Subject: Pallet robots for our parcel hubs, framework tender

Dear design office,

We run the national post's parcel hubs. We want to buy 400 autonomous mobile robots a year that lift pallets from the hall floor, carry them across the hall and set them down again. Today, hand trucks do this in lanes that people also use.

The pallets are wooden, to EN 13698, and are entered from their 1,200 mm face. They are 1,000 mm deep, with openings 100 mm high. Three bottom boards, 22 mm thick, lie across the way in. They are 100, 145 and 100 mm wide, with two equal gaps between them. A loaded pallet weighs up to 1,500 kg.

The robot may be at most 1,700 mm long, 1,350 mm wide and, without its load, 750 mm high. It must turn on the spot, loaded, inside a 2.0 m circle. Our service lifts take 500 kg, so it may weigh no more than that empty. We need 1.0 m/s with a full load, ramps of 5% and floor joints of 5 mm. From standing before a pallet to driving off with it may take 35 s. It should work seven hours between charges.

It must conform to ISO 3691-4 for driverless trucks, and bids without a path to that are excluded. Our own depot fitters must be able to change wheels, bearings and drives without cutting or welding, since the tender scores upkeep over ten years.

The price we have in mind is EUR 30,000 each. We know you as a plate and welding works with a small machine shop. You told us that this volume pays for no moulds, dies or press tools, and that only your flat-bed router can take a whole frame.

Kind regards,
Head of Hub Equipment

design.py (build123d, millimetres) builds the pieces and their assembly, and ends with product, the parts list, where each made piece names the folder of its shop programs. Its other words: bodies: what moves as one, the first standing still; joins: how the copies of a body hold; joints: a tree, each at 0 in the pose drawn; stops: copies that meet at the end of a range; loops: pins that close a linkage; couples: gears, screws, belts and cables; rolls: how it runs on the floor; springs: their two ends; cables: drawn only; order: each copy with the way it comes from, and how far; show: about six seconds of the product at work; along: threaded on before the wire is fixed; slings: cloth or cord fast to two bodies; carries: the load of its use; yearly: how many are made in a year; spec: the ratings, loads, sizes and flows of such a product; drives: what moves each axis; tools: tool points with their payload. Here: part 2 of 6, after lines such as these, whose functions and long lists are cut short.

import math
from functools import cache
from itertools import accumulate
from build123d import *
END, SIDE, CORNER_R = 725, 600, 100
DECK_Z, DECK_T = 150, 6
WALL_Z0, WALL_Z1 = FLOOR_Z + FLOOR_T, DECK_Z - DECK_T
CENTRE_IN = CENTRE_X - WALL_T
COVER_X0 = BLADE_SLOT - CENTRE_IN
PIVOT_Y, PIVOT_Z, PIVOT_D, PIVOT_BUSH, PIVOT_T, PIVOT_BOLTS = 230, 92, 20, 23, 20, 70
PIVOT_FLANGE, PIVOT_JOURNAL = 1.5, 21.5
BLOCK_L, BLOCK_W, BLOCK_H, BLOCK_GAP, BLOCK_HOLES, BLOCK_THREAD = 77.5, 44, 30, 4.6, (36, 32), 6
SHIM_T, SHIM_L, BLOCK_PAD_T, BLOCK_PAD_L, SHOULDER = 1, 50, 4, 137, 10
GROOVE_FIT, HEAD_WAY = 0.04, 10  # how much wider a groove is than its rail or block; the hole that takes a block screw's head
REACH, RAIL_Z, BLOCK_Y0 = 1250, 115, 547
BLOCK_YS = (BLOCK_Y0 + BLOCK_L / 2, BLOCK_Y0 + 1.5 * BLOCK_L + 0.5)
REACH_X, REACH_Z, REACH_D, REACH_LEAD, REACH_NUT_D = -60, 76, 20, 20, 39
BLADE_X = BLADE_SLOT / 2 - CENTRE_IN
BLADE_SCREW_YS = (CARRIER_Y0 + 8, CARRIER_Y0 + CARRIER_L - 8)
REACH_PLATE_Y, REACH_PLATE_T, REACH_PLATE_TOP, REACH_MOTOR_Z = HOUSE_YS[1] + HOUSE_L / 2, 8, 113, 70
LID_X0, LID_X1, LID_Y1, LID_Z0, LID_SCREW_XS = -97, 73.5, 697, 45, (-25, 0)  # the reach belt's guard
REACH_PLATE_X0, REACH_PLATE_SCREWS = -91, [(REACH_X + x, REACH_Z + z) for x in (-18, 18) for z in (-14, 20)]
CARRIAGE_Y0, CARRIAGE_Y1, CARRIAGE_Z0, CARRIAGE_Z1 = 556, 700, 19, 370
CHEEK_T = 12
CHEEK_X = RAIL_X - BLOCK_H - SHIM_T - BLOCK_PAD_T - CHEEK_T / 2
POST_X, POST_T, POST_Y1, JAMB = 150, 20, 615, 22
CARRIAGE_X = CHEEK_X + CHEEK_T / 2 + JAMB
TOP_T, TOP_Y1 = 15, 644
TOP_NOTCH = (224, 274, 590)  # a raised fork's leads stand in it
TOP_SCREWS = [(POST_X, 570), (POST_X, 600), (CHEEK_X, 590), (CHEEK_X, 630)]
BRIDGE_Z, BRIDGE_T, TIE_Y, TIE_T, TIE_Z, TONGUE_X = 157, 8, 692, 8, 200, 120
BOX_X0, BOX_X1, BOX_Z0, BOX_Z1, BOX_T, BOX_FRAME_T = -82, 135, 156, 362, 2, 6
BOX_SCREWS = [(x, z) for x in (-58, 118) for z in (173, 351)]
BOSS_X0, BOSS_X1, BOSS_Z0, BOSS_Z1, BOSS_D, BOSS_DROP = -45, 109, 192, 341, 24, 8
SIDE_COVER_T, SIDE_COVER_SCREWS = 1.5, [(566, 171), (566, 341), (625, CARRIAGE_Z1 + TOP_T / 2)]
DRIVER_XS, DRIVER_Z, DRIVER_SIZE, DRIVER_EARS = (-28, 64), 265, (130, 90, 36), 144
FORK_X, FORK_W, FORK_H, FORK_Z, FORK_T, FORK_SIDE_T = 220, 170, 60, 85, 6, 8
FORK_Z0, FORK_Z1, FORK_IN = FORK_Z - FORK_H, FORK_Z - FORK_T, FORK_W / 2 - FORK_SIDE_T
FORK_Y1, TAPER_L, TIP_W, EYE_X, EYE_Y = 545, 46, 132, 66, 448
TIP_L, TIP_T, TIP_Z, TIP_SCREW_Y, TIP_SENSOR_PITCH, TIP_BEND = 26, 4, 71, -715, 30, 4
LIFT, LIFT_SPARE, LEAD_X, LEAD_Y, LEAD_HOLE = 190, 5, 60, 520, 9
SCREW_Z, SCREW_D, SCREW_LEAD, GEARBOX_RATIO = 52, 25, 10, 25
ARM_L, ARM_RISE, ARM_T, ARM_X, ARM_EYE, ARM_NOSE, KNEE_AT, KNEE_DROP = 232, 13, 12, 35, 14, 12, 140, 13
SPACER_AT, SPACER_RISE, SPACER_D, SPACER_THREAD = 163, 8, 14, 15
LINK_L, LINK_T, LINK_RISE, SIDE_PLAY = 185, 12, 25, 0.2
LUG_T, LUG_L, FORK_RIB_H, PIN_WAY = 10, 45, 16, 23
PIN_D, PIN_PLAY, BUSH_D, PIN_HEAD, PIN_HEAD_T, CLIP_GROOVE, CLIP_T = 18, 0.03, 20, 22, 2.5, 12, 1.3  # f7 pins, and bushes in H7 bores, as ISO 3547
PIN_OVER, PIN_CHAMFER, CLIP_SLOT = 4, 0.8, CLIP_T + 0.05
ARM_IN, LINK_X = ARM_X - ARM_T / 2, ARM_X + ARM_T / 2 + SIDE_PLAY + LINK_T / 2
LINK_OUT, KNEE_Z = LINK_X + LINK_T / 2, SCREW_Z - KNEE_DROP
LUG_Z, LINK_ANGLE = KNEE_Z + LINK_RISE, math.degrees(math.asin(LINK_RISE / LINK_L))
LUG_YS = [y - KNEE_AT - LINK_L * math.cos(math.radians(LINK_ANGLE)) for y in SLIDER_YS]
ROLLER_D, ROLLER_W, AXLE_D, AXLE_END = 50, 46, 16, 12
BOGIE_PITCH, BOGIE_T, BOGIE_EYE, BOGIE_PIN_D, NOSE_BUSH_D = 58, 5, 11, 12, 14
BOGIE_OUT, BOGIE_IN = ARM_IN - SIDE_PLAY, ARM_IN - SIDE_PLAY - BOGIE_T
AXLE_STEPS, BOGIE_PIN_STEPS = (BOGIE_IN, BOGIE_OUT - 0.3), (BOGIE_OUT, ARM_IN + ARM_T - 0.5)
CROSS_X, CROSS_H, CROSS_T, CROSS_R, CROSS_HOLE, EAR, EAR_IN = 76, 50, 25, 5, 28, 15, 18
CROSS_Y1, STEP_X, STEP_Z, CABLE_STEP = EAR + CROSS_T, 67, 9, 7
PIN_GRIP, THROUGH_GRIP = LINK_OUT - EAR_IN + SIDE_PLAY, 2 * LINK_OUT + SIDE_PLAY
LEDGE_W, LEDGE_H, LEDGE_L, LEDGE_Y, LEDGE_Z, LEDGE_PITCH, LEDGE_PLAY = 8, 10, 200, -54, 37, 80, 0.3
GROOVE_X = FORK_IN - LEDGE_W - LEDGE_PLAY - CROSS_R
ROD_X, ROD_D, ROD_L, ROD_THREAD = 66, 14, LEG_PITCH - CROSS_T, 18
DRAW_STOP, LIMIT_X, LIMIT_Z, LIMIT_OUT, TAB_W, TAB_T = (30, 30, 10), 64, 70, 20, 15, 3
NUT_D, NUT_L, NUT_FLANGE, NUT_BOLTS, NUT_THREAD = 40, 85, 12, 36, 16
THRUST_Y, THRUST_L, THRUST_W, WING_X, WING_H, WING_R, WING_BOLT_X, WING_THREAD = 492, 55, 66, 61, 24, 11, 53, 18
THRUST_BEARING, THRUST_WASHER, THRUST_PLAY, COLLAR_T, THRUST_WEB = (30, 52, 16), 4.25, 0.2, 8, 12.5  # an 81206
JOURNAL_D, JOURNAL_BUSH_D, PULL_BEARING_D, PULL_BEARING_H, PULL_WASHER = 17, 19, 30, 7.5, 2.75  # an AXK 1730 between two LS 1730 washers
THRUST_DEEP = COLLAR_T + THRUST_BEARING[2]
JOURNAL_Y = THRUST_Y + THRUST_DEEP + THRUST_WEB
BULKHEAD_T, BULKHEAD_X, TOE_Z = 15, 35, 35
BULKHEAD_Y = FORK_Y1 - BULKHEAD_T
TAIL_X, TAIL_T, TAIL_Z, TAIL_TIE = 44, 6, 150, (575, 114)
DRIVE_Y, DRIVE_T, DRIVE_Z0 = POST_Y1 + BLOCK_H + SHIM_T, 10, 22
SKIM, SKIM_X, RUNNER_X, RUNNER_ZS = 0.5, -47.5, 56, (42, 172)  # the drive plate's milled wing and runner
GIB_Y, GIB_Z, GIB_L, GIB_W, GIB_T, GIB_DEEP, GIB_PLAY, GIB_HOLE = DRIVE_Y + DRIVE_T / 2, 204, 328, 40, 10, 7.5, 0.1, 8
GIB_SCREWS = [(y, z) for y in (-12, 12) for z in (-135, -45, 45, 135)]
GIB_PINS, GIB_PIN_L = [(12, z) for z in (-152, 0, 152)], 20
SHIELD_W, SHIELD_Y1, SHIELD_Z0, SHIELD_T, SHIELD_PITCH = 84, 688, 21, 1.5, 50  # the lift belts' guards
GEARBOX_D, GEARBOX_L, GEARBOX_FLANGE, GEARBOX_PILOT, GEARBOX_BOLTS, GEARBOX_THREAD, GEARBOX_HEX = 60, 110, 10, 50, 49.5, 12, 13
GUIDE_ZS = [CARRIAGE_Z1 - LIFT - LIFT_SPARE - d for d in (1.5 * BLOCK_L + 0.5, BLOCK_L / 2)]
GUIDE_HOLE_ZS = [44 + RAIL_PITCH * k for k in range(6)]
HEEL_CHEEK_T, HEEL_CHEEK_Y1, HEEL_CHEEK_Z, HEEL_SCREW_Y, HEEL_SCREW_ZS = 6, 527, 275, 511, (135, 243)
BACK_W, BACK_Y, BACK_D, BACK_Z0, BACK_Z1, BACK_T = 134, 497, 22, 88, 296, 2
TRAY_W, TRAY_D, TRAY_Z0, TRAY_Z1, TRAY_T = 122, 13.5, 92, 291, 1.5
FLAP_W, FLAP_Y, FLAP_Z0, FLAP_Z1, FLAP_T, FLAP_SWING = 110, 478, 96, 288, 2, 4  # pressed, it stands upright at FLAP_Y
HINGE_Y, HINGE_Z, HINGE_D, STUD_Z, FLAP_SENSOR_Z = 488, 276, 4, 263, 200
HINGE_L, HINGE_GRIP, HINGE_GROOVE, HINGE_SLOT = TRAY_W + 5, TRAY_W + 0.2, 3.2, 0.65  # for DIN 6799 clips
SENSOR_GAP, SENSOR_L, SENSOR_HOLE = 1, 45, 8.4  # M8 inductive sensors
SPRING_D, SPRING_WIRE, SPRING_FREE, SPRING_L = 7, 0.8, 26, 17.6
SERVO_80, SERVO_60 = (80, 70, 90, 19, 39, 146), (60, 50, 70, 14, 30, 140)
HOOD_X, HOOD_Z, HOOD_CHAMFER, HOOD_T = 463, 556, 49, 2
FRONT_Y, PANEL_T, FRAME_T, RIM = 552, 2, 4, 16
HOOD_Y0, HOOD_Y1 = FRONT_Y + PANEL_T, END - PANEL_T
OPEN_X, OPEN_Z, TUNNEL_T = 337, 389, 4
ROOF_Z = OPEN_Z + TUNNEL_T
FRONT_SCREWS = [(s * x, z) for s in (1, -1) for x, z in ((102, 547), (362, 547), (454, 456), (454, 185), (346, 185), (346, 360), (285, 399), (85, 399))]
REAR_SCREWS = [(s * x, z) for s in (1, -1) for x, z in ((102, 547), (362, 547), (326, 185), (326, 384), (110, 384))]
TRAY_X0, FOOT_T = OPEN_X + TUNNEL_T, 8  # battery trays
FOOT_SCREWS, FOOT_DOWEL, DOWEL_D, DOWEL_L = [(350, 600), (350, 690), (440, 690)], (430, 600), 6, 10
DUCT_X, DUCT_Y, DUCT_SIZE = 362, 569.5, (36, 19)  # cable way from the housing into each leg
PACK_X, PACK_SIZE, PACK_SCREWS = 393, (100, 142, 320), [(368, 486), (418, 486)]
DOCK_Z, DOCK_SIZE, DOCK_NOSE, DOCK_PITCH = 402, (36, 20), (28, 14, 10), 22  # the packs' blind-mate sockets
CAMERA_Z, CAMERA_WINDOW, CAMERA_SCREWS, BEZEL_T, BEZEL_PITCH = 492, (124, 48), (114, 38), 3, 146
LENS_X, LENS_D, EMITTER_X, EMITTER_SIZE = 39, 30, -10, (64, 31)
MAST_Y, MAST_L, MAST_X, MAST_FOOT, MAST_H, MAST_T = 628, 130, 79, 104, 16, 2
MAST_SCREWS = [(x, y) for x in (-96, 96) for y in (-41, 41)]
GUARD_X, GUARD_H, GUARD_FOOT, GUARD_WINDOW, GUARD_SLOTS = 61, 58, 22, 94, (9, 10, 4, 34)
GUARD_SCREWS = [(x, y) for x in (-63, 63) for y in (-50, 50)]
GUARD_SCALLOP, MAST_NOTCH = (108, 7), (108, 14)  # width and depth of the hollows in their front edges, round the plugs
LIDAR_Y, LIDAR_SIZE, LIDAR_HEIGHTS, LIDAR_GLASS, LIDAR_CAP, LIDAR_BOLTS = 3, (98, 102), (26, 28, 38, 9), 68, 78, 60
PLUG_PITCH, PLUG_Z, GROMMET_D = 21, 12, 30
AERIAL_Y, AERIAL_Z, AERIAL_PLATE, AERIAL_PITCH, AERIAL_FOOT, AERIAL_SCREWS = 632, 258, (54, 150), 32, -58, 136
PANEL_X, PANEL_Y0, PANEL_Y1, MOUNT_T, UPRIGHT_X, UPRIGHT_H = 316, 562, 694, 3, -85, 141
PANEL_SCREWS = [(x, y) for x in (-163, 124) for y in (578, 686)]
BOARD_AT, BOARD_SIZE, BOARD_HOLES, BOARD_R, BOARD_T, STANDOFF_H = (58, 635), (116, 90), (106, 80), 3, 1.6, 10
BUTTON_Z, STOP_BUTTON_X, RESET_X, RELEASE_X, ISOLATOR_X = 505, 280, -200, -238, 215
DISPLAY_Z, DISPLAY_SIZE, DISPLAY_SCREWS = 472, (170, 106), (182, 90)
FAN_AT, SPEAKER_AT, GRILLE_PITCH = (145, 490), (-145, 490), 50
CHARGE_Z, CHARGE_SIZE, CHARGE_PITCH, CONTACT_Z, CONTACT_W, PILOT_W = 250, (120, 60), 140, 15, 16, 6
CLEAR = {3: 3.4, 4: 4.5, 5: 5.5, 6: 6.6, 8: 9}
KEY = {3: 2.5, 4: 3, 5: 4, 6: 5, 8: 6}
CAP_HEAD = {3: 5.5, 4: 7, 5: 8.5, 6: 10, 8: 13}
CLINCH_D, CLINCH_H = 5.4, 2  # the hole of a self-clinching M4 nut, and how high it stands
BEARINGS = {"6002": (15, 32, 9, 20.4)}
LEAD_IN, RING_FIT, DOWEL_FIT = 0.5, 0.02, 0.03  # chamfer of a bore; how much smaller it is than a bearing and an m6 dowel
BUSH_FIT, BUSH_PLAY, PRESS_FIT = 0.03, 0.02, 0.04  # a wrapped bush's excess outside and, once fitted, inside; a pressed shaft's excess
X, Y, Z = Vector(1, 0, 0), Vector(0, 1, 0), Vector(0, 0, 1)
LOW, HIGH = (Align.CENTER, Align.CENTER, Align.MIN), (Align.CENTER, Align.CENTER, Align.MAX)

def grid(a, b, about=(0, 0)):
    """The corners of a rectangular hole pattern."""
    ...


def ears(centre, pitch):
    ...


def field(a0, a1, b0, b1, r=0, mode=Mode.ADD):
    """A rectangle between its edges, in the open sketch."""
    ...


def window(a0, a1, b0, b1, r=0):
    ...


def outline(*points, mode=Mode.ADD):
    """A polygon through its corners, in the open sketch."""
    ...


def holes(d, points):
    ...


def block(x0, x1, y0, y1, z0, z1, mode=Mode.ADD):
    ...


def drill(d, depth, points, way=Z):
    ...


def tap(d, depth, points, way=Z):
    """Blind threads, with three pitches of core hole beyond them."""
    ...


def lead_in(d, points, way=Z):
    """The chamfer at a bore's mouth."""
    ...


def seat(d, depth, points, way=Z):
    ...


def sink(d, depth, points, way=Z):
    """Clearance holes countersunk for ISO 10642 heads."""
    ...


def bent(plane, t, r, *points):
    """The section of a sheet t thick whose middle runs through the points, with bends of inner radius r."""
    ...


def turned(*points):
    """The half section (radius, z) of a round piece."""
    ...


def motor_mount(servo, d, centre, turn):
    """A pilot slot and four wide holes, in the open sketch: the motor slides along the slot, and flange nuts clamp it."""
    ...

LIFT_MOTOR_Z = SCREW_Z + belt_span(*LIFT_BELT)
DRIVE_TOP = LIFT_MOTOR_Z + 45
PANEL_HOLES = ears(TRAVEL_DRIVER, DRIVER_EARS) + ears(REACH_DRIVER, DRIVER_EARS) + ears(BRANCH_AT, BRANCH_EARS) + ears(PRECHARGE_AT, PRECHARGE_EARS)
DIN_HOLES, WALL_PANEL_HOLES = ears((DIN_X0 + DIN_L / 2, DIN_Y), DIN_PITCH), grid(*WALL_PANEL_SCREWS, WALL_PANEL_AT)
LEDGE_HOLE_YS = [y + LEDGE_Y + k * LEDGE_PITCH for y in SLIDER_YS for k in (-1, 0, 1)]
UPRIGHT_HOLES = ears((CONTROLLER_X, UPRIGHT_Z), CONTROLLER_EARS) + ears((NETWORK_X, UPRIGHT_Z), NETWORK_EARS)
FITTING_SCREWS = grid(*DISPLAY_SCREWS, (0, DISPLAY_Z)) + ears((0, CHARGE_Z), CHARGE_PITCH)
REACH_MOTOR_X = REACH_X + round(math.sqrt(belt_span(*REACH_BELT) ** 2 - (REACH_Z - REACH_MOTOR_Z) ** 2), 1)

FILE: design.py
def make_reach_plate():
    with BuildPart() as plate:
        with BuildSketch(Plane.XZ):
            field(REACH_PLATE_X0, REACH_MOTOR_X + 33, WALL_Z0 + 0.5, REACH_PLATE_TOP, 4)
            holes(28, [(REACH_X, REACH_Z)])
            holes(CLEAR[5], REACH_PLATE_SCREWS)
            motor_mount(SERVO_60, 4.5, (REACH_MOTOR_X, REACH_MOTOR_Z), 0)
        extrude(amount=REACH_PLATE_T / 2, both=True)
        tap(4, 9, [(x, 0, REACH_PLATE_TOP) for x in LID_SCREW_XS], -Z)
    return plate.part


def make_reach_guard():
    """Lies on the reach plate, over the belt and down beside its pinion."""
    m = SHIELD_T / 2
    with BuildPart() as guard:
        section = bent(Plane.XZ.offset(-LID_Y1), SHIELD_T, SHIELD_T, (LID_X0, REACH_PLATE_TOP + m), (LID_X1 - m, REACH_PLATE_TOP + m), (LID_X1 - m, LID_Z0))
        extrude(section, amount=LID_Y1 - REACH_PLATE_Y + 2)
        drill(CLEAR[4], SHIELD_T, [(x, REACH_PLATE_Y + REACH_PLATE_T / 2, REACH_PLATE_TOP) for x in LID_SCREW_XS])
    return guard.part


# ======== Carriage
def toe():
    """The low lug that a fork rests on while its legs are up."""
    field(BULKHEAD_Y, CARRIAGE_Y0, CARRIAGE_Z0, TOE_Z)


def on_gib(points):
    return [(GIB_Y + y, GIB_Z + z) for y, z in points]


def make_carriage_cheek():
    with BuildPart() as cheek:
        with BuildSketch(Plane.YZ):
            outline((CARRIAGE_Y0, CARRIAGE_Z0), (POST_Y1, CARRIAGE_Z0), (CARRIAGE_Y1, 50), (CARRIAGE_Y1, CARRIAGE_Z1), (CARRIAGE_Y0, CARRIAGE_Z1))
            toe()
            holes(HEAD_WAY, [p for y in BLOCK_YS for p in grid(*BLOCK_HOLES, (y, RAIL_Z))])  # the block screws' heads lie sunk in these
            holes(GIB_HOLE, on_gib(GIB_SCREWS))  # wide, so that the gib finds its line
            holes(DOWEL_D - DOWEL_FIT, on_gib(GIB_PINS))
        extrude(amount=CHEEK_T / 2, both=True)
        tap(6, 14, [(0, y, CARRIAGE_Z1) for x, y in TOP_SCREWS if x == CHEEK_X], -Z)
    return cheek.part


def make_block_pad():
    """Welded to a cheek at x = 0, and then milled. Two blocks lie in its channel: one shoulder bears up and the other down, so that no screw holds by friction."""
    w, groove = BLOCK_W / 2 + SHOULDER, (BLOCK_W + GROOVE_FIT) / 2
    with BuildPart() as pad:
        block(0, SHOULDER, -BLOCK_PAD_L / 2, BLOCK_PAD_L / 2, -w, w)
        block(BLOCK_PAD_T, SHOULDER, -BLOCK_PAD_L / 2, BLOCK_PAD_L / 2, -groove, groove, Mode.SUBTRACT)
        drill(CLEAR[5], BLOCK_PAD_T, [(0, a, b) for y in BLOCK_YS for a, b in grid(*BLOCK_HOLES, (y - sum(BLOCK_YS) / 2, 0))], X)
    return pad.part


def make_block_shim(t=SHIM_T):
    """Chosen at assembly: it sets the carriage's width to the rails, and each fork level."""
    with BuildPart() as shim:
        with BuildSketch():
            Rectangle(SHIM_L, BLOCK_W - 1)
            holes(CLEAR[5], grid(*BLOCK_HOLES))
        extrude(amount=t)
    return shim.part


def make_lift_shim():
    return make_block_shim(SHIM_T + SKIM)


def make_fork_gib():
    """A greased iron channel, its back on a cheek at x = 0: a fork's second guide. It is set with the fork straight along the reach rail, and then pinned."""
    groove = (DRIVE_T - 2 * SKIM + GIB_PLAY) / 2
    with BuildPart() as gib:
        block(-GIB_T, 0, -GIB_W / 2, GIB_W / 2, -GIB_L / 2, GIB_L / 2)
        block(-GIB_T, GIB_DEEP - GIB_T, -groove, groove, -GIB_L / 2, GIB_L / 2, Mode.SUBTRACT)
        drill(6, GIB_T, [(0, y, z) for y, z in GIB_SCREWS], -X)
        drill(DOWEL_D - DOWEL_FIT, GIB_T, [(0, y, z) for y, z in GIB_PINS], -X)
    return gib.part


def make_carriage_post(stock=0):
    """Its rear edge is the lift rail's seat; both posts are milled in one cut, once they are welded to the bridge."""
    with BuildPart() as post:
        with BuildSketch(Plane.YZ):
            field(CARRIAGE_Y0, POST_Y1 + stock, CARRIAGE_Z0, CARRIAGE_Z1)
            toe()
        extrude(amount=POST_T / 2, both=True)
        tap(5, 12, [(0, POST_Y1 + stock, z) for z in GUIDE_HOLE_ZS], -Y)
        tap(6, 14, [(0, y, CARRIAGE_Z1) for x, y in TOP_SCREWS if x == POST_X], -Z)
    return post.part


def make_carriage_jamb():
    with BuildPart() as jamb:
        block(-JAMB / 2, JAMB / 2, CARRIAGE_Y0, CARRIAGE_Y0 + JAMB, BOX_Z0, CARRIAGE_Z1)
        drill(4, JAMB, [(-JAMB / 2, y, z) for y, z in SIDE_COVER_SCREWS[:2]], X)
    return jamb.part


def make_bridge():
    with BuildPart() as bridge:
        with BuildSketch():
            field(POST_T / 2 - POST_X, POST_X - POST_T / 2, CARRIAGE_Y0 + BOX_T, POST_Y1)
            field(-TONGUE_X, TONGUE_X, POST_Y1, TIE_Y)
            holes(8, [(BLADE_X, y) for y in BLADE_SCREW_YS])  # wide, so that the ball nut finds its own line
            window(-CENTRE_IN, COVER_X0, POST_Y1 + 2, TIE_Y)  # cable way
            holes(5, [(s * (TONGUE_X + CENTRE_IN) / 2, y) for s in (1, -1) for y in (660, 676)])  # for the ties of the forks' leads
        extrude(amount=BRIDGE_T / 2, both=True)
    return bridge.part


def make_rear_tie():
    x = CHEEK_X - CHEEK_T / 2
    with BuildPart() as tie:
        with BuildSketch(Plane.XZ):
            field(-x, x, TIE_Z, CARRIAGE_Z1)
            field(-TONGUE_X, TONGUE_X, BRIDGE_Z, TIE_Z)
            holes(4, [(x, DRIVER_Z + s * DRIVER_EARS / 2) for x in DRIVER_XS for s in (1, -1)])
            holes(14, [(s * POST_X, z) for z in GUIDE_HOLE_ZS if z > TIE_Z for s in (1, -1)])  # for the driver of the lift rails' screws
        extrude(amount=TIE_T / 2, both=True)
    return tie.part


def make_box_frame():
    with BuildPart() as frame:
        with BuildSketch(Plane.XZ):
            field(BOX_X0, POST_X - POST_T / 2, BRIDGE_Z + BRIDGE_T, CARRIAGE_Z1)
            window(BOSS_X0, BOSS_X1, 183, 345, 6)
            holes(4, BOX_SCREWS)
        extrude(amount=BOX_FRAME_T / 2, both=True)
    return frame.part


def make_box_wall():
    with BuildPart() as wall:
        with BuildSketch(Plane.YZ):
            field(CARRIAGE_Y0 + BOX_T + BOX_FRAME_T, TIE_Y, BRIDGE_Z + BRIDGE_T, CARRIAGE_Z1)
            window(POST_Y1 - 4, TIE_Y + 10, 173, 335, 8)  # cable way
        extrude(amount=BOX_FRAME_T / 2, both=True)
    return wall.part


def make_top_beam():
    with BuildPart() as beam:
        with BuildSketch():
            field(-CARRIAGE_X, CARRIAGE_X, CARRIAGE_Y0, TOP_Y1)
            for s in (1, -1):
                window(s * TOP_NOTCH[0], s * TOP_NOTCH[1], TOP_NOTCH[2], TOP_Y1 + 10, 8)
        extrude(amount=-TOP_T)
        sink(6, TOP_T, [(s * x, y, 0) for x, y in TOP_SCREWS for s in (1, -1)], -Z)
        for s in (1, -1):
            tap(4, 9, [(s * CARRIAGE_X, SIDE_COVER_SCREWS[2][0], -TOP_T / 2)], -s * X)
    return beam.part


def make_box_cover():
    with BuildPart() as cover:
        with BuildSketch(Plane.XZ):
            field(BOX_X0, BOX_X1, BOX_Z0, BOX_Z1, 2)
            window(BOSS_X0 + 10, BOSS_X1 - 10, BOSS_Z0 + 10, BOSS_Z1 - 10, 5)
            holes(CLEAR[4], BOX_SCREWS)
        extrude(amount=-BOX_T)
    return cover.part


def make_box_boss():
    """A tray with a sloping top, welded on the box cover at y = 0."""
    t, m, front = BOX_T, BOX_T / 2, BOX_T / 2 - BOSS_D
    with BuildPart() as tray:
        extrude(bent(Plane.YZ.offset(BOSS_X0 + 2 * t), t, t, (0, BOSS_Z0 + m), (front, BOSS_Z0 + m), (front, BOSS_Z1 - BOSS_DROP), (-0.35, BOSS_Z1)), amount=BOSS_X1 - BOSS_X0 - 4 * t)
        extrude(bent(Plane.XY.offset(BOSS_Z0 + 2 * t), t, t, (BOSS_X0 + m, 0), (BOSS_X0 + m, front), (BOSS_X1 - m, front), (BOSS_X1 - m, 0)),
            amount=BOSS_Z1 - BOSS_DROP - BOSS_Z0 - 3.5 * t)
    return tray.part


def make_side_cover():
    with BuildPart() as cover:
        with BuildSketch(Plane.YZ):
            field(CARRIAGE_Y0, CARRIAGE_Y1, BOX_Z0, CARRIAGE_Z1 + TOP_T, 2)
            holes(CLEAR[4], SIDE_COVER_SCREWS)
        extrude(amount=SIDE_COVER_T / 2, both=True)
    return cover.part


# ======== Fork: a welded beam, open below
def make_fork_top():
    """Its tip is tapered and turned down a little, which leads it under the pallet's deck."""
    w, crease = FORK_W / 2, TAPER_L + 1
    with BuildPart() as top:
        extrude(bent(Plane.YZ, FORK_T, FORK_T, (FORK_Y1, 0), (crease - END, 0), (-END, -crease * math.tan(math.radians(TIP_BEND)))), amount=w, both=True)
        with BuildSketch():
            for s in (1, -1):
                outline((s * TIP_W / 2, -END), (s * w, TAPER_L - END), (s * (w + 1), TAPER_L - END), (s * (w + 1), -END - 1), (s * TIP_W / 2, -END - 1))
            field(-BULKHEAD_X, BULKHEAD_X, THRUST_Y - 2, FORK_Y1 + 10, 2)  # the thrust block stands in it
        extrude(amount=2 * FORK_T, both=True, mode=Mode.SUBTRACT)
        drill(9, FORK_T, [(s * EYE_X, EYE_Y, -FORK_T / 2) for s in (1, -1)])
        drill(LEAD_HOLE, FORK_T, [(s * LEAD_X, LEAD_Y, -FORK_T / 2) for s in (1, -1)])  # for the leads of tip sensor and lift switches
    return top.part


def make_fork_side():
    """Countersunk from both faces, so that it serves on either side."""
    notch_y, notch_z, nose, t = BULKHEAD_Y - 5, TOE_Z + 2, TAPER_L + 2 - END, FORK_SIDE_T
    with BuildPart() as side:
        with BuildSketch(Plane.YZ):
            outline((-END, TIP_Z), (-END, TIP_Z - 10), (-END + 70, FORK_Z0), (notch_y - 15, FORK_Z0), (notch_y, notch_z), (FORK_Y1, notch_z),
                    (FORK_Y1, FORK_Z1), (nose, FORK_Z1), (nose, TIP_Z))
            holes(PIN_WAY, [(y, LUG_Z) for y in LUG_YS])  # the links' pins go in and out through these
        extrude(amount=t / 2, both=True)
        tap(4, 9, [(0, TIP_SCREW_Y, TIP_Z)], -Z)
        for s in (1, -1):
            sink(4, t, [(s * t / 2, y, LEDGE_Z) for y in LEDGE_HOLE_YS], -s * X)
    return side.part


def make_bulkhead():
    """One on each side, welded on both faces to the fork's top and side; the thrust block's wings push on them."""
    with BuildPart() as bulkhead:
        with BuildSketch(Plane.XZ):
            field(BULKHEAD_X, FORK_IN, TOE_Z, FORK_Z1)
            holes(CLEAR[6], [(WING_BOLT_X, SCREW_Z)])
            holes(8, [(ROD_X, SCREW_Z)])  # for the driver of the rods' screws
        extrude(amount=BULKHEAD_T / 2, both=True)
    return bulkhead.part


def make_link_lug():
    """A leg's link pin lies in two of these. They end on a rib, which leads their load into the fork's sides."""
    top = FORK_Z1 - LUG_Z
    with BuildPart() as lug:
        with BuildSketch(Plane.YZ):
            outline((-LUG_L, top), (-LUG_L, top - FORK_RIB_H), (-8, -top - 2), (8, -top - 2), (18, -6), (18, top))
            holes(PIN_D, [(0, 0)])
        extrude(amount=LUG_T / 2, both=True)
        for s in (1, -1):
            lead_in(PIN_D, [(s * LUG_T / 2, 0, 0)], -s * X)
    return lug.part


def make_fork_rib():
    with BuildPart() as rib:
        with BuildSketch(Plane.XZ):
            field(-FORK_IN, FORK_IN, -FORK_RIB_H, 0)
            for s in (1, -1):
                window(s * (FORK_IN - CABLE_STEP), s * FORK_IN, -CABLE_STEP, 0)  # cable way
        extrude(amount=LUG_T / 2, both=True)
    return rib.part


def make_draw_stop():
    """Under the fork's top; a crosshead meets it before the lift's guide runs out."""
    with BuildPart() as bar:
        Box(*DRAW_STOP)
    return bar.part


def make_switch_tab():
    """Under the fork's top; a lift switch is set in it by two nuts, and looks at the heel's crosshead."""
    with BuildPart() as tab:
        with BuildSketch(Plane.XZ):
            Circle(TAB_W / 2)
            field(-TAB_W / 2, TAB_W / 2, 0, FORK_Z1 - LIMIT_Z)
            holes(SENSOR_HOLE, [(0, 0)])
        extrude(amount=TAB_T / 2, both=True)
    return tab.part


def make_ledge():
    """A brass strip, screwed to the fork's side; a crosshead's groove runs on it."""
    with BuildPart() as ledge:
        Box(LEDGE_W, LEDGE_L, LEDGE_H)
        drill(4, LEDGE_W, [(-LEDGE_W / 2, k * LEDGE_PITCH, 0) for k in (-1, 0, 1)], X)
    return ledge.part


def make_thrust_block():
    """The thrust bearing lies in its front, at y = 0, and the pull bearing behind its web.
    That one's seat, the bush's and the gearbox's pilot are bored in line from behind, with room for the lock nut's spanner."""
    w, wing_l, recess = THRUST_W / 2, BULKHEAD_Y - THRUST_Y, THRUST_Y + THRUST_L - JOURNAL_Y - PULL_BEARING_H
    with BuildPart() as house:
        with BuildSketch(Plane.XZ) as face:
            Rectangle(THRUST_W, THRUST_W)
            Rectangle(2 * WING_X, WING_H)
            fillet([face.vertices().sort_by_distance((x, z, 0))[0] for x, z in grid(THRUST_W, WING_H)], WING_R)
        extrude(amount=-wing_l)
        block(-w, w, wing_l, THRUST_L, -w, w)
        seat(THRUST_BEARING[1] + THRUST_PLAY, THRUST_DEEP, [(0, 0, 0)], Y)
        seat(GEARBOX_PILOT, recess, [(0, THRUST_L, 0)], -Y)
        seat(PULL_BEARING_D + THRUST_PLAY, PULL_BEARING_H, [(0, THRUST_L - recess, 0)], -Y)
        seat(JOURNAL_BUSH_D, THRUST_WEB, [(0, JOURNAL_Y - THRUST_Y, 0)], -Y)
        tap(5, GEARBOX_THREAD, [(x, THRUST_L, z) for x, z in grid(GEARBOX_BOLTS, GEARBOX_BOLTS)], -Y)
        tap(6, WING_THREAD, [(s * WING_BOLT_X, wing_l, 0) for s in (1, -1)], -Y)
    return house.part


def make_thrust_collar():
    """Lies against the screw's shoulder at z = 0, and backs and centres the thrust bearing's shaft washer."""
    r, (bore, outer, high) = JOURNAL_D / 2, THRUST_BEARING
    with BuildPart() as collar:
        revolve(turned((r, 0), (outer / 2 - 0.5, 0), (outer / 2 - 0.5, COLLAR_T), (bore / 2, COLLAR_T), (bore / 2, COLLAR_T + high - 1 - LEAD_IN),
                       (bore / 2 - LEAD_IN, COLLAR_T + high - 1), (r, COLLAR_T + high - 1)), Axis.Z)
    return collar.part


def make_tail_plate():
    with BuildPart() as tail:
        with BuildSketch(Plane.YZ):
            outline((FORK_Y1, TOE_Z), (DRIVE_Y, TOE_Z), (DRIVE_Y, TAIL_Z), (DRIVE_Y - 20, TAIL_Z), (BULKHEAD_Y, FORK_Z + 20), (BULKHEAD_Y, FORK_Z), (FORK_Y1, FORK_Z))
            holes(TAIL_T, [TAIL_TIE])  # for the tie of the fork's leads
        extrude(amount=TAIL_T / 2, both=True)
    return tail.part


def guide_bolts():
    return [p for z in GUIDE_ZS for p in grid(*BLOCK_HOLES[::-1], (POST_X - FORK_X, z))]


def make_drive_plate(skimmed=True):
    """Carries the lift motor; the gearbox passes through it freely. Its wing takes the two guide blocks, and its runner slides in the gib.
    Both are milled in the welded fork, square to its length."""
    wing, edge = POST_X - FORK_X - BLOCK_W / 2 - 4, TAIL_X + TAIL_T / 2
    with BuildPart() as plate:
        with BuildSketch(Plane.XZ):
            field(wing, edge, DRIVE_Z0, DRIVE_TOP, 5)
            field(edge, RUNNER_X, *RUNNER_ZS)
            with Locations((0, SCREW_Z - GEARBOX_D / 2)):
                SlotCenterToCenter(GEARBOX_D, GEARBOX_D + 3, rotation=90, mode=Mode.SUBTRACT)
            holes(7, [(-WING_BOLT_X, SCREW_Z)])  # for the driver of the thrust block's screw
            motor_mount(SERVO_80, 6, (0, LIFT_MOTOR_Z), 90)
            holes(CLEAR[5], guide_bolts())
        extrude(amount=DRIVE_T / 2, both=True)
        if skimmed:
            for s in (1, -1):
                for x0, x1 in ((wing, SKIM_X), (edge, RUNNER_X)):
                    block(x0, x1, s * (DRIVE_T / 2 - SKIM), s * DRIVE_T / 2, DRIVE_Z0, DRIVE_TOP, Mode.SUBTRACT)
        tap(4, 9, [(x, y, DRIVE_TOP) for x, y in ears((0, 0), SHIELD_PITCH)], -Z)
    return plate.part


def make_belt_guard():
    """A tray round a lift's belts; its top lies on the drive plate."""
    t, m, x = SHIELD_T, SHIELD_T / 2, (SHIELD_W - SHIELD_T) / 2
    face, back, low = DRIVE_Y + DRIVE_T + 1, SHIELD_Y1 - SHIELD_T / 2, SHIELD_Z0
    with BuildPart() as guard:
        extrude(bent(Plane.YZ, t, t, (face, low + m), (back, low + m), (back, DRIVE_TOP + m), (DRIVE_Y, DRIVE_TOP + m)), amount=SHIELD_W / 2 - 2 * t, both=True)
        extrude(bent(Plane.XY.offset(low + 2 * t), t, t, (-x, face), (-x, back), (x, back), (x, face)), amount=DRIVE_TOP - low - 3 * t)
        drill(CLEAR[4], t, [(x, y, DRIVE_TOP) for x, y in ears((0, DRIVE_Y + DRIVE_T / 2), SHIELD_PITCH)])
        drill(6, t, [(x, y, DRIVE_TOP) for x, y in grid(40, 12, (0, 673))])  # for the ties of the fork's leads
    return guard.part


def make_heel_cheek():
    with BuildPart() as cheek:
        with BuildSketch(Plane.YZ):
            field(BACK_Y, HEEL_CHEEK_Y1, FORK_Z, HEEL_CHEEK_Z)
            holes(CLEAR[4], [(HEEL_SCREW_Y, z) for z in HEEL_SCREW_ZS])
        extrude(amount=HEEL_CHEEK_T / 2, both=True)
    return cheek.part


def make_tip_plate():
    with BuildPart() as plate:
        with BuildSketch():
            field(-FORK_W / 2, FORK_W / 2, -END, TIP_L - END, 4)
            holes(CLEAR[4], [(s * (FORK_IN + FORK_SIDE_T / 2), TIP_SCREW_Y) for s in (1, -1)])
            holes(3, [(s * TIP_SENSOR_PITCH / 2, TIP_L / 2 - END) for s in (1, -1)])
        extrude(amount=TIP_T)
    return plate.part


# ======== Legs. A link from the fork holds each arm's knee, so that the rollers go down when the crosshead is pushed forward.
def make_scissor_arm():
    """From the crosshead's pin at the origin along -y to its bogie. Folded, its back lies against the fork's top."""
    back, belly = FORK_Z1 - SCREW_Z - 0.05, -KNEE_DROP - ARM_EYE
    with BuildPart() as arm:
        with BuildSketch(Plane.YZ):
            outline((0, -ARM_EYE), (10 - KNEE_AT, belly), (-10 - KNEE_AT, belly), (-ARM_L, ARM_RISE - ARM_NOSE),
                    (-ARM_L, ARM_RISE + ARM_NOSE), (-20 - KNEE_AT, back), (20 - KNEE_AT, back), (0, ARM_EYE))
            Circle(ARM_EYE)
            with Locations((-ARM_L, ARM_RISE)):
                Circle(ARM_NOSE)
        extrude(amount=ARM_T / 2, both=True)
        for s in (1, -1):
            for d, y, z in ((BUSH_D, 0, 0), (PIN_D, -KNEE_AT, -KNEE_DROP), (NOSE_BUSH_D, -ARM_L, ARM_RISE)):
                seat(d, ARM_T, [(s * ARM_T / 2, y, z)], -s * X)
            sink(6, ARM_T, [(s * ARM_T / 2, -SPACER_AT, SPACER_RISE)], -s * X)
    return arm.part


def make_bogie_plate():
    """Hangs on its pin at the origin, and shares the leg's load evenly between two rollers."""
    eyes = [(0, 0), *ears((0, -ARM_RISE), BOGIE_PITCH)]
    with BuildPart() as plate:
        with BuildSketch(Plane.YZ):
            outline(*eyes)
            offset(amount=BOGIE_EYE)
        extrude(amount=BOGIE_T / 2, both=True)
        for s in (1, -1):
            for d, (y, z) in zip((BOGIE_PIN_D, AXLE_END, AXLE_END), eyes):
                seat(d, BOGIE_T, [(s * BOGIE_T / 2, y, z)], -s * X)
    return plate.part


def make_scissor_link():
    """From its pin in the fork at the origin along y to the knee; it is only ever in compression under load."""
    with BuildPart() as link:
        with BuildSketch(Plane.YZ):
            with Locations((LINK_L / 2, 0)):
                SlotCenterToCenter(LINK_L, 2 * ARM_EYE)
        extrude(amount=LINK_T / 2, both=True)
        for s in (1, -1):
            seat(BUSH_D, LINK_T, [(s * LINK_T / 2, y, 0) for y in (0, LINK_L)], -s * X)
    return link.part


def make_arm_spacer():
    with BuildPart() as spacer:
        Cylinder(SPACER_D / 2, 2 * ARM_IN)
        chamfer(spacer.edges().filter_by(GeomType.CIRCLE), LEAD_IN)
        for s in (1, -1):
            tap(6, SPACER_THREAD, [(0, 0, s * ARM_IN)], -s * Z)
    return spacer.part


def headed_pin(grip):
    """Its head bears on z = 0; the groove takes a DIN 6799 clip."""
    r, groove, tip = (PIN_D - PIN_PLAY) / 2, grip + CLIP_SLOT, grip + PIN_OVER
    with BuildPart() as pin:
        revolve(turned((0, -PIN_HEAD_T), (PIN_HEAD / 2, -PIN_HEAD_T), (PIN_HEAD / 2, 0), (r, 0), (r, grip), (CLIP_GROOVE / 2, grip),
                       (CLIP_GROOVE / 2, groove), (r, groove), (r, tip - PIN_CHAMFER), (r - PIN_CHAMFER, tip), (0, tip)), Axis.Z)
    return pin.part


def make_link_pin():
    """The ball screw runs through the crosshead, so each arm has its own pin there."""
    return headed_pin(PIN_GRIP)


def make_through_pin():
    """One pin through both sides of a leg keeps its bushes square."""
    return headed_pin(THROUGH_GRIP)


def stepped_pin(middle, end, shoulder, tip):
    """Thicker between its shoulders; its ends are f7."""
    r = (end - PIN_PLAY) / 2
    half = [(middle / 2, shoulder), (r, shoulder), (r, tip - PIN_CHAMFER), (r - PIN_CHAMFER, tip), (0, tip)]
    with BuildPart() as pin:
        revolve(turned(*[(a, -z) for a, z in half[::-1]], *half), Axis.Z)
    return pin.part


def make_roller_axle():
    """The roller's needles run on its middle; its shoulders space the bogie's plates."""
    return stepped_pin(AXLE_D, AXLE_END, *AXLE_STEPS)


def make_bogie_pin():
    """Its middle is pressed into the bogie's plates; its ends turn in the arms' noses."""
    return stepped_pin(BOGIE_PIN_D + PRESS_FIT, BOGIE_PIN_D, *BOGIE_PIN_STEPS)

def make_crosshead():
    """The pins' axis is x; each arm lies between two ears. At the heel the ball nut bears on its back, and two rods push its twin at the tip."""
    groove = LEDGE_H / 2 + LEDGE_PLAY
    with BuildPart() as head:
        with BuildSketch(Plane.XZ.offset(-CROSS_Y1)):
            Rectangle(2 * CROSS_X, CROSS_H)
            for s in (1, -1):
                window(s * STEP_X, s * (CROSS_X + 20), STEP_Z, CROSS_H, CROSS_R)  # passes the lift switches and the leads
                window(s * GROOVE_X, s * (CROSS_X + 20), LEDGE_Z - SCREW_Z - groove, LEDGE_Z - SCREW_Z + groove, CROSS_R)
            holes(CROSS_HOLE, [(0, 0)])
            holes(CLEAR[6], [(ROD_X, 0), (-ROD_X, 0)])
        extrude(amount=CROSS_T)
        for s in (1, -1):
            block(s * EAR_IN, s * (ARM_IN - SIDE_PLAY), -EAR, EAR, -EAR, EAR)
            block(s * (LINK_OUT - LINK_T), s * LINK_OUT, -EAR, EAR, -EAR, EAR)
            seat(PIN_D, LINK_OUT, [(s * LINK_OUT, 0, 0)], -s * X)
        tap(6, NUT_THREAD, [(x, CROSS_Y1, z) for x, z in grid(NUT_BOLTS, NUT_BOLTS)], -Y)
    return head.part


def make_draw_rod():
    """Pushes with its faced ends, 6 kN at the most in use; the screws in them only pull the empty leg up."""
    with BuildPart() as rod:
        Cylinder(ROD_D / 2, ROD_L)
        chamfer(rod.edges().filter_by(GeomType.CIRCLE), LEAD_IN)
        for s in (1, -1):
            tap(6, ROD_THREAD, [(0, 0, s * ROD_L / 2)], -s * Z)
    return rod.part


# ======== Heel trays
def make_heel_back():
    t, m, x = BACK_T, BACK_T / 2, (BACK_W - BACK_T) / 2
    with BuildPart() as back:
        extrude(bent(Plane.XY.offset(BACK_Z0), t, t, (-x, BACK_Y + BACK_D), (-x, BACK_Y + m), (x, BACK_Y + m), (x, BACK_Y + BACK_D)), amount=BACK_Z1 - BACK_Z0 - 2 * t)
        extrude(bent(Plane.YZ, t, t, (BACK_Y + m, BACK_Z0), (BACK_Y + m, BACK_Z1 - m), (BACK_Y + BACK_D, BACK_Z1 - m)), amount=BACK_W / 2 - 2 * t, both=True)
        drill(CLINCH_D, BACK_W, [(-BACK_W / 2, HEEL_SCREW_Y, z) for z in HEEL_SCREW_ZS], X)
        drill(SENSOR_HOLE, t, [(0, BACK_Y, FLAP_SENSOR_Z)], Y)
    return back.part


def make_heel_tray():
    t, m, x, front = TRAY_T, TRAY_T / 2, (TRAY_W - TRAY_T) / 2, BACK_Y - TRAY_D
    with BuildPart() as tray:
        extrude(bent(Plane.XY.offset(TRAY_Z0), t, t, (-x, front), (-x, BACK_Y - m), (x, BACK_Y - m), (x, front)), amount=TRAY_Z1 - TRAY_Z0 - 2 * t)
        extrude(bent(Plane.YZ, t, t, (BACK_Y - m, TRAY_Z0), (BACK_Y - m, TRAY_Z1 - m), (front + 3, TRAY_Z1 - m)), amount=TRAY_W / 2 - 2 * t, both=True)
        drill(HINGE_D + 0.2, TRAY_W, [(-TRAY_W / 2, HINGE_Y, HINGE_Z)], X)
        drill(SENSOR_HOLE, t, [(0, BACK_Y, FLAP_SENSOR_Z)], -Y)
        drill(SPRING_D + 0.6, t, [(0, BACK_Y, STUD_Z)], -Y)  # the spring's seat
    return tray.part


def make_flap():
    """Shaped upright, as it stands when pressed, with the feet of its tapered sides on the tray. Released, its top lip lies on the tray and its foot leans out."""
    t, m, x, back = FLAP_T, FLAP_T / 2, (FLAP_W - FLAP_T) / 2, BACK_Y - TRAY_T - 0.05
    lip = back - round((FLAP_Z1 - HINGE_Z) * math.sin(math.radians(FLAP_SWING)), 1)
    with BuildPart() as flap:
        extrude(bent(Plane.XY.offset(FLAP_Z0), t, t, (-x, back), (-x, FLAP_Y + m), (x, FLAP_Y + m), (x, back)), amount=FLAP_Z1 - FLAP_Z0 - 2 * t)
        with BuildSketch(Plane.YZ):
            outline((back, FLAP_Z0), (back, FLAP_Z1), (back - 2, FLAP_Z1))
        extrude(amount=FLAP_W, both=True, mode=Mode.SUBTRACT)
        extrude(bent(Plane.YZ, t, t, (FLAP_Y + m, FLAP_Z0), (FLAP_Y + m, FLAP_Z1 - m), (lip, FLAP_Z1 - m)), amount=FLAP_W / 2 - 2 * t, both=True)
        drill(HINGE_D + 0.2, FLAP_W, [(-FLAP_W / 2, HINGE_Y, HINGE_Z)], X)
        drill(4, t, [(0, FLAP_Y, STUD_Z)], Y)
    return flap.part


def make_flap_pin():
    with BuildPart() as pin:
        Cylinder(HINGE_D / 2, HINGE_L)
        for s in (1, -1):
            with BuildSketch(Plane.XY.offset(s * HINGE_GRIP / 2)):
                Circle(HINGE_D)
                Circle(HINGE_GROOVE / 2, mode=Mode.SUBTRACT)
            extrude(amount=s * HINGE_SLOT, mode=Mode.SUBTRACT)
    return pin.part


def make_flap_spring():
    with BuildPart() as spring:
        Cylinder(SPRING_D / 2, SPRING_L, align=LOW)
        drill(SPRING_D - 2 * SPRING_WIRE, SPRING_L, [(0, 0, 0)])
    return spring.part


# ======== Housing: a hood welded round two frames and a tunnel, with screwed panels
def gable(inset, z0=DECK_Z):
    """The housing's outline from the front, drawn in by inset."""
    x, z, c = HOOD_X - inset, HOOD_Z - inset, HOOD_CHAMFER - inset * (2 - math.sqrt(2))
    return [(x, z0), (x, z - c), (x - c, z), (c - x, z), (-x, z - c), (-x, z0)]


def make_hood():
    with BuildPart() as hood:
        extrude(bent(Plane.XZ.offset(-HOOD_Y1), HOOD_T, HOOD_T, *gable(HOOD_T / 2)), amount=HOOD_Y1 - HOOD_Y0)
        drill(CLINCH_D, HOOD_T, [(x, MAST_Y + y, HOOD_Z) for x, y in MAST_SCREWS], -Z)
        drill(GROMMET_D, HOOD_T, [(0, MAST_Y, HOOD_Z)], -Z)  # for the lidar's leads
        drill(CLINCH_D, HOOD_T, [(HOOD_X, AERIAL_Y, AERIAL_Z + s * AERIAL_SCREWS / 2) for s in (1, -1)], -X)
        drill(16, HOOD_T, [(HOOD_X, AERIAL_Y + s * AERIAL_PITCH / 2, AERIAL_Z + AERIAL_FOOT) for s in (1, -1)], -X)
    return hood.part


def make_front_frame():
    with BuildPart() as frame:
        with BuildSketch(Plane.XZ) as face:
            outline(*gable(HOOD_T))
            fillet(face.vertices().filter_by(lambda v: v.Y > DECK_Z + 1), 2 * HOOD_T)
            window(-OPEN_X, OPEN_X, DECK_Z, OPEN_Z)
            for s in (1, -1):
                window(s * (OPEN_X + 20), s * (HOOD_X - HOOD_T - RIM), DECK_Z + 20, OPEN_Z, 8)
                window(s * 95, s * (HOOD_X - 50), OPEN_Z + 22, HOOD_Z - 20, 20)
            with Locations((0, CAMERA_Z)):
                RectangleRounded(CAMERA_WINDOW[0] + 2, CAMERA_WINDOW[1] + 2, 2, mode=Mode.SUBTRACT)
            holes(4, FRONT_SCREWS)
        extrude(amount=-FRAME_T)
        sink(3, FRAME_T, [(s * BEZEL_PITCH / 2, 0, CAMERA_Z) for s in (1, -1)], Y)
        sink(4, FRAME_T, [(x, 0, z) for s in (1, -1) for x, z in ears((s * PACK_X, DOCK_Z), DOCK_PITCH)], Y)
    return frame.part


def make_rear_frame():
    with BuildPart() as frame:
        with BuildSketch(Plane.XZ) as face:
            outline(*gable(HOOD_T))
            fillet(face.vertices().filter_by(lambda v: v.Y > DECK_Z + 1), 2 * HOOD_T)
            window(-PANEL_X - 2, PANEL_X + 2, DECK_Z, ROOF_Z - 18)
            window(-PANEL_X - 2, PANEL_X + 2, ROOF_Z, HOOD_Z - 18)
            for s in (1, -1):
                window(s * TRAY_X0, s * (HOOD_X - HOOD_T - RIM), DECK_Z + FOOT_T, DECK_Z + FOOT_T + PACK_SIZE[2] + 2)
            holes(4, REAR_SCREWS + [(s * x, z) for x, z in PACK_SCREWS for s in (1, -1)])
        extrude(amount=FRAME_T)
    return frame.part


def make_tunnel_wall():
    with BuildPart() as wall:
        with BuildSketch(Plane.YZ):
            field(HOOD_Y0 + FRAME_T, HOOD_Y1 - FRAME_T, DECK_Z, ROOF_Z)
        extrude(amount=TUNNEL_T / 2, both=True)
    return wall.part


def make_tunnel_roof():
    with BuildPart() as roof:
        with BuildSketch():
            field(-OPEN_X, OPEN_X, HOOD_Y0 + FRAME_T, HOOD_Y1 - FRAME_T)
            window(-40, CENTRE_IN, PANEL_Y1 + 2, HOOD_Y1)  # cable way
            holes(CLEAR[4], PANEL_SCREWS)
            holes(11, PANEL_HOLES + DIN_HOLES)  # the panel's nuts drop into these, and locate it
        extrude(amount=TUNNEL_T / 2, both=True)
    return roof.part


def make_battery_tray():
    """The housing's foot: it sits on a dowel in the deck, and is screwed down from below."""
    with BuildPart() as tray:
        with BuildSketch():
            field(TRAY_X0, HOOD_X - HOOD_T, HOOD_Y0 + FRAME_T, HOOD_Y1 - FRAME_T)
            window(TRAY_X0, DUCT_X + DUCT_SIZE[0] / 2 + 2, HOOD_Y0, DUCT_Y + DUCT_SIZE[1] / 2 + 2)
            holes(6, FOOT_SCREWS)
            holes(DOWEL_D + 0.2, [FOOT_DOWEL])
        extrude(amount=FOOT_T / 2, both=True)
    return tray.part


def make_front_panel():
    with BuildPart() as panel:
        with BuildSketch(Plane.XZ):
            outline(*gable(0))
            window(-OPEN_X, OPEN_X, DECK_Z, OPEN_Z)
            with Locations((0, CAMERA_Z)):
                RectangleRounded(*CAMERA_WINDOW, 1, mode=Mode.SUBTRACT)
            holes(CLEAR[4], FRONT_SCREWS)
        extrude(amount=-PANEL_T)
    return panel.part


def make_rear_panel():
    with BuildPart() as panel:
        with BuildSketch(Plane.XZ):
            outline(*gable(0))
            for s in (1, -1):
                window(s * (PACK_X - 57), s * (PACK_X + 57), DECK_Z, PACK_SCREWS[0][1] + 9)
            holes(CLEAR[4], REAR_SCREWS)
            holes(22.3, [(x, BUTTON_Z) for x in (STOP_BUTTON_X, -STOP_BUTTON_X, RESET_X, RELEASE_X, ISOLATOR_X)])
            with Locations((0, DISPLAY_Z)):
                RectangleRounded(DISPLAY_SIZE[0] + 1, DISPLAY_SIZE[1] + 1, 1, mode=Mode.SUBTRACT)
            with Locations((0, CHARGE_Z)):
                RectangleRounded(CHARGE_SIZE[0] - 19, CHARGE_SIZE[1] - 19, 1, mode=Mode.SUBTRACT)
            holes(CLINCH_D, FITTING_SCREWS)
            for centre in (FAN_AT, SPEAKER_AT):
                holes(CLEAR[4], grid(GRILLE_PITCH, GRILLE_PITCH, centre))
                with Locations(centre):
                    with GridLocations(0, 7, 1, 5):
                        SlotOverall(44, 4, mode=Mode.SUBTRACT)
            with Locations((-245, 440), (245, 440)):
                with GridLocations(9, 0, 12, 1):
                    SlotOverall(44, 4, rotation=90, mode=Mode.SUBTRACT)
        extrude(amount=-PANEL_T)
    return panel.part


def make_camera_bezel():
    with BuildPart() as bezel:
        with BuildSketch(Plane.XZ):
            RectangleRounded(BEZEL_PITCH + 14, CAMERA_WINDOW[1] + 12, 3)
            holes(LENS_D, [(LENS_X, 0)])
            with Locations((EMITTER_X, 0)):
                SlotOverall(*EMITTER_SIZE, mode=Mode.SUBTRACT)
            holes(CLEAR[3], grid(*CAMERA_SCREWS))
            holes(3, [(BEZEL_PITCH / 2, 0), (-BEZEL_PITCH / 2, 0)])
        extrude(amount=-BEZEL_T)
    return bezel.part


def make_lidar_base():
    m, x = MAST_T / 2, MAST_X - MAST_T / 2
    with BuildPart() as base:
        extrude(bent(Plane.XZ, MAST_T, MAST_T, (-MAST_FOOT, m), (-x, m), (-x, MAST_H - m), (x, MAST_H - m), (x, m), (MAST_FOOT, m)), amount=MAST_L / 2, both=True)
        fillet(base.edges().filter_by(Axis.Z).filter_by(lambda e: abs(e.center().X) > MAST_FOOT - 1), 6)
        with BuildSketch(Plane.XY.offset(MAST_H)):
            with Locations((0, -MAST_L / 2)):
                RectangleRounded(MAST_NOTCH[0], 2 * MAST_NOTCH[1], 10)
        extrude(amount=-MAST_T, mode=Mode.SUBTRACT)
        drill(CLEAR[4], MAST_H, [(x, y, 0) for x, y in MAST_SCREWS + GUARD_SCREWS])
        drill(CLEAR[5], MAST_H, [(x, y, 0) for x, y in grid(LIDAR_BOLTS, LIDAR_BOLTS, (0, LIDAR_Y))])
    return base.part


def make_lidar_guard():
    m, x = MAST_T / 2, MAST_X - MAST_T / 2
    count, pitch, width, length = GUARD_SLOTS
    with BuildPart() as guard:
        extrude(bent(Plane.XZ, MAST_T, MAST_T, (GUARD_FOOT - x, m), (-x, m), (-GUARD_X, GUARD_H - m), (GUARD_X, GUARD_H - m), (x, m), (x - GUARD_FOOT, m)), amount=MAST_L / 2, both=True)
        with BuildSketch(Plane.XY.offset(GUARD_H)):
            with Locations((0, LIDAR_Y)):
                RectangleRounded(GUARD_WINDOW, GUARD_WINDOW, 16)
            with BuildLine():
                front = Line(*ears((0, -MAST_L / 2), GUARD_SCALLOP[0]))
                SagittaArc(front @ 0, front @ 1, GUARD_SCALLOP[1])
            make_face()
        extrude(amount=-MAST_T, mode=Mode.SUBTRACT)
        for s in (1, -1):
            with BuildSketch(Plane((s * (x + GUARD_X) / 2, 0, GUARD_H / 2), x_dir=Y, z_dir=(s * (GUARD_H - MAST_T), 0, x - GUARD_X))):
                with GridLocations(pitch, 0, count, 1):
                    SlotOverall(length, width, rotation=90)
            extrude(amount=MAST_T, both=True, mode=Mode.SUBTRACT)
        drill(CLINCH_D, MAST_T, [(x, y, 0) for x, y in GUARD_SCREWS])
    return guard.part


def make_aerial_plate():
    with BuildPart() as plate:
        with BuildSketch(Plane.YZ):
            RectangleRounded(*AERIAL_PLATE, 3)
            holes(CLEAR[4], [(0, s * AERIAL_SCREWS / 2) for s in (1, -1)])
            holes(6.4, [(s * AERIAL_PITCH / 2, AERIAL_FOOT) for s in (1, -1)])
        extrude(amount=PANEL_T)
    return plate.part


def make_electrical_panel():
    t, m = MOUNT_T, MOUNT_T / 2
    with BuildPart() as panel:
        block(-PANEL_X, PANEL_X, PANEL_Y0 + 2 * t, PANEL_Y1, 0, t)
        extrude(bent(Plane.YZ.offset(-PANEL_X), t, t, (PANEL_Y1, m), (PANEL_Y0 + m, m), (PANEL_Y0 + m, UPRIGHT_H)), amount=PANEL_X + UPRIGHT_X)
        block(UPRIGHT_X, UPRIGHT_X + 3, PANEL_Y0, PANEL_Y0 + 3.5 * t, 0, t, Mode.SUBTRACT)
        drill(CLINCH_D, t, [(x, y, 0) for x, y in PANEL_HOLES + DIN_HOLES + PANEL_SCREWS])
        drill(4.2, t, [(x, y, 0) for x, y in grid(*BOARD_HOLES, BOARD_AT)])
        drill(CLINCH_D, t, [(x, PANEL_Y0, z - ROOF_Z) for x, z in UPRIGHT_HOLES], Y)
    return panel.part


def make_io_board():
    """The maker's input and output board: light strips, fan, speaker, feeds, sensors and CAN. Its lamp is for service, with the rear panel off."""
    with BuildPart() as board:
        with BuildSketch():
            RectangleRounded(*BOARD_SIZE, BOARD_R)
            holes(3.2, grid(*BOARD_HOLES))
        extrude(amount=BOARD_T)
    return board.part


# ======== Standard parts
def hexagon(across, z=0):
    with BuildSketch(Plane.XY.offset(z)) as shape:
        RegularPolygon(across / 2, 6, major_radius=False)
    return shape.sketch


@cache
def make_cap_screw(d, length):
    with BuildPart() as screw:
        revolve(turned((0, -length), (d / 2, -length), (d / 2, 0), (CAP_HEAD[d] / 2, 0), (CAP_HEAD[d] / 2, 0.9 * d), (CAP_HEAD[d] / 2 - 0.1 * d, d), (0, d)), Axis.Z)
        extrude(hexagon(KEY[d], d), amount=-0.55 * d, mode=Mode.SUBTRACT)
    return screw.part


@cache
def make_button_screw(d, length):
    with BuildPart() as screw:
        revolve(turned((0, -length), (d / 2, -length), (d / 2, 0), (0.95 * d, 0), (0.95 * d, 0.1 * d), (0.75 * d, 0.35 * d), (0.4 * d, 0.55 * d), (0, 0.55 * d)), Axis.Z)
        extrude(hexagon(0.6 * d, 0.55 * d), amount=-0.35 * d, mode=Mode.SUBTRACT)
    return screw.part


@cache
def make_sunk_screw(d, length):
    with BuildPart() as screw:
        revolve(turned((0, -length), (d / 2, -length), (d / 2, -0.62 * d), (1.12 * d, 0), (0, 0)), Axis.Z)
        extrude(hexagon(2 * d / 3), amount=-0.4 * d, mode=Mode.SUBTRACT)
    return screw.part


@cache
def make_set_screw(d, length):
    with BuildPart() as screw:
        Cylinder(d / 2, length, align=HIGH)
        extrude(hexagon(d / 2), amount=-0.58 * d, mode=Mode.SUBTRACT)
    return screw.part


@cache
def make_clinch_nut():
    with BuildPart() as nut:
        revolve(turned((2, -0.9), (CLINCH_D / 2, -0.9), (CLINCH_D / 2, 0), (3.95, 0), (3.95, CLINCH_H), (2, CLINCH_H)), Axis.Z)
    return nut.part


@cache
def make_flange_nut(d, across, flange):
    with BuildPart() as nut:
        extrude(hexagon(across), amount=d)
        Cylinder(flange / 2, 1.1, align=LOW)
        Hole(d / 2)
    return nut.part


@cache
def make_nut(d, across, high):
    with BuildPart() as nut:
        extrude(hexagon(across), amount=high)
        drill(d, high, [(0, 0, 0)])
    return nut.part


@cache
def make_clip(groove, outer, thick):
    with BuildPart() as clip:
        with BuildSketch():
            Circle(outer / 2)
            holes(groove, [(0, 0)])
            window(0, outer, -0.42 * groove, 0.42 * groove)
        extrude(amount=thick)
    return clip.part


@cache
def make_sleeve(bore, outer, length):
    """A wrapped bush, a bearing's ring, a stud or a standoff."""
    with BuildPart() as sleeve:
        Cylinder(outer / 2, length, align=LOW)
        if bore:
            drill(bore, length, [(0, 0, 0)])
    return sleeve.part


def make_inner_ring(size):
    bore, _, wide, shoulder = BEARINGS[size]
    return make_sleeve(bore, shoulder, wide)


def make_outer_ring(size):
    _, outer, wide, shoulder = BEARINGS[size]
    return make_sleeve(shoulder + 0.2, outer, wide)


def make_dowel(length):
    with BuildPart() as dowel:
        Cylinder(DOWEL_D / 2, length, align=LOW)
        chamfer(dowel.edges().filter_by(GeomType.CIRCLE), 0.6)
    return dowel.part


def make_bush(bore, outer):
    return make_sleeve(bore + BUSH_PLAY, outer + BUSH_FIT, ARM_T)


def make_roller():
    with BuildPart() as roller:
        Cylinder(ROLLER_D / 2, ROLLER_W)
        fillet(roller.edges().filter_by(GeomType.CIRCLE), 2)
        Cylinder(13, 2 * (BOGIE_IN - SIDE_PLAY))
        Hole(AXLE_D / 2 + 0.02)
    return roller.part


def make_pivot_bush():
    with BuildPart() as bush:
        Cylinder((PIVOT_BUSH + BUSH_FIT) / 2, PIVOT_T, align=HIGH)
        Cylinder(15, PIVOT_FLANGE, align=LOW)
        Hole((PIVOT_D + BUSH_PLAY) / 2)
    return bush.part


def make_lock_nut(d, outer, high):
    with BuildPart() as nut:
        with BuildSketch():
            Circle(outer / 2)
            holes(d, [(0, 0)])
            with PolarLocations(outer / 2, 4):
                Rectangle(4, 4, mode=Mode.SUBTRACT)
        extrude(amount=high)
    return nut.part
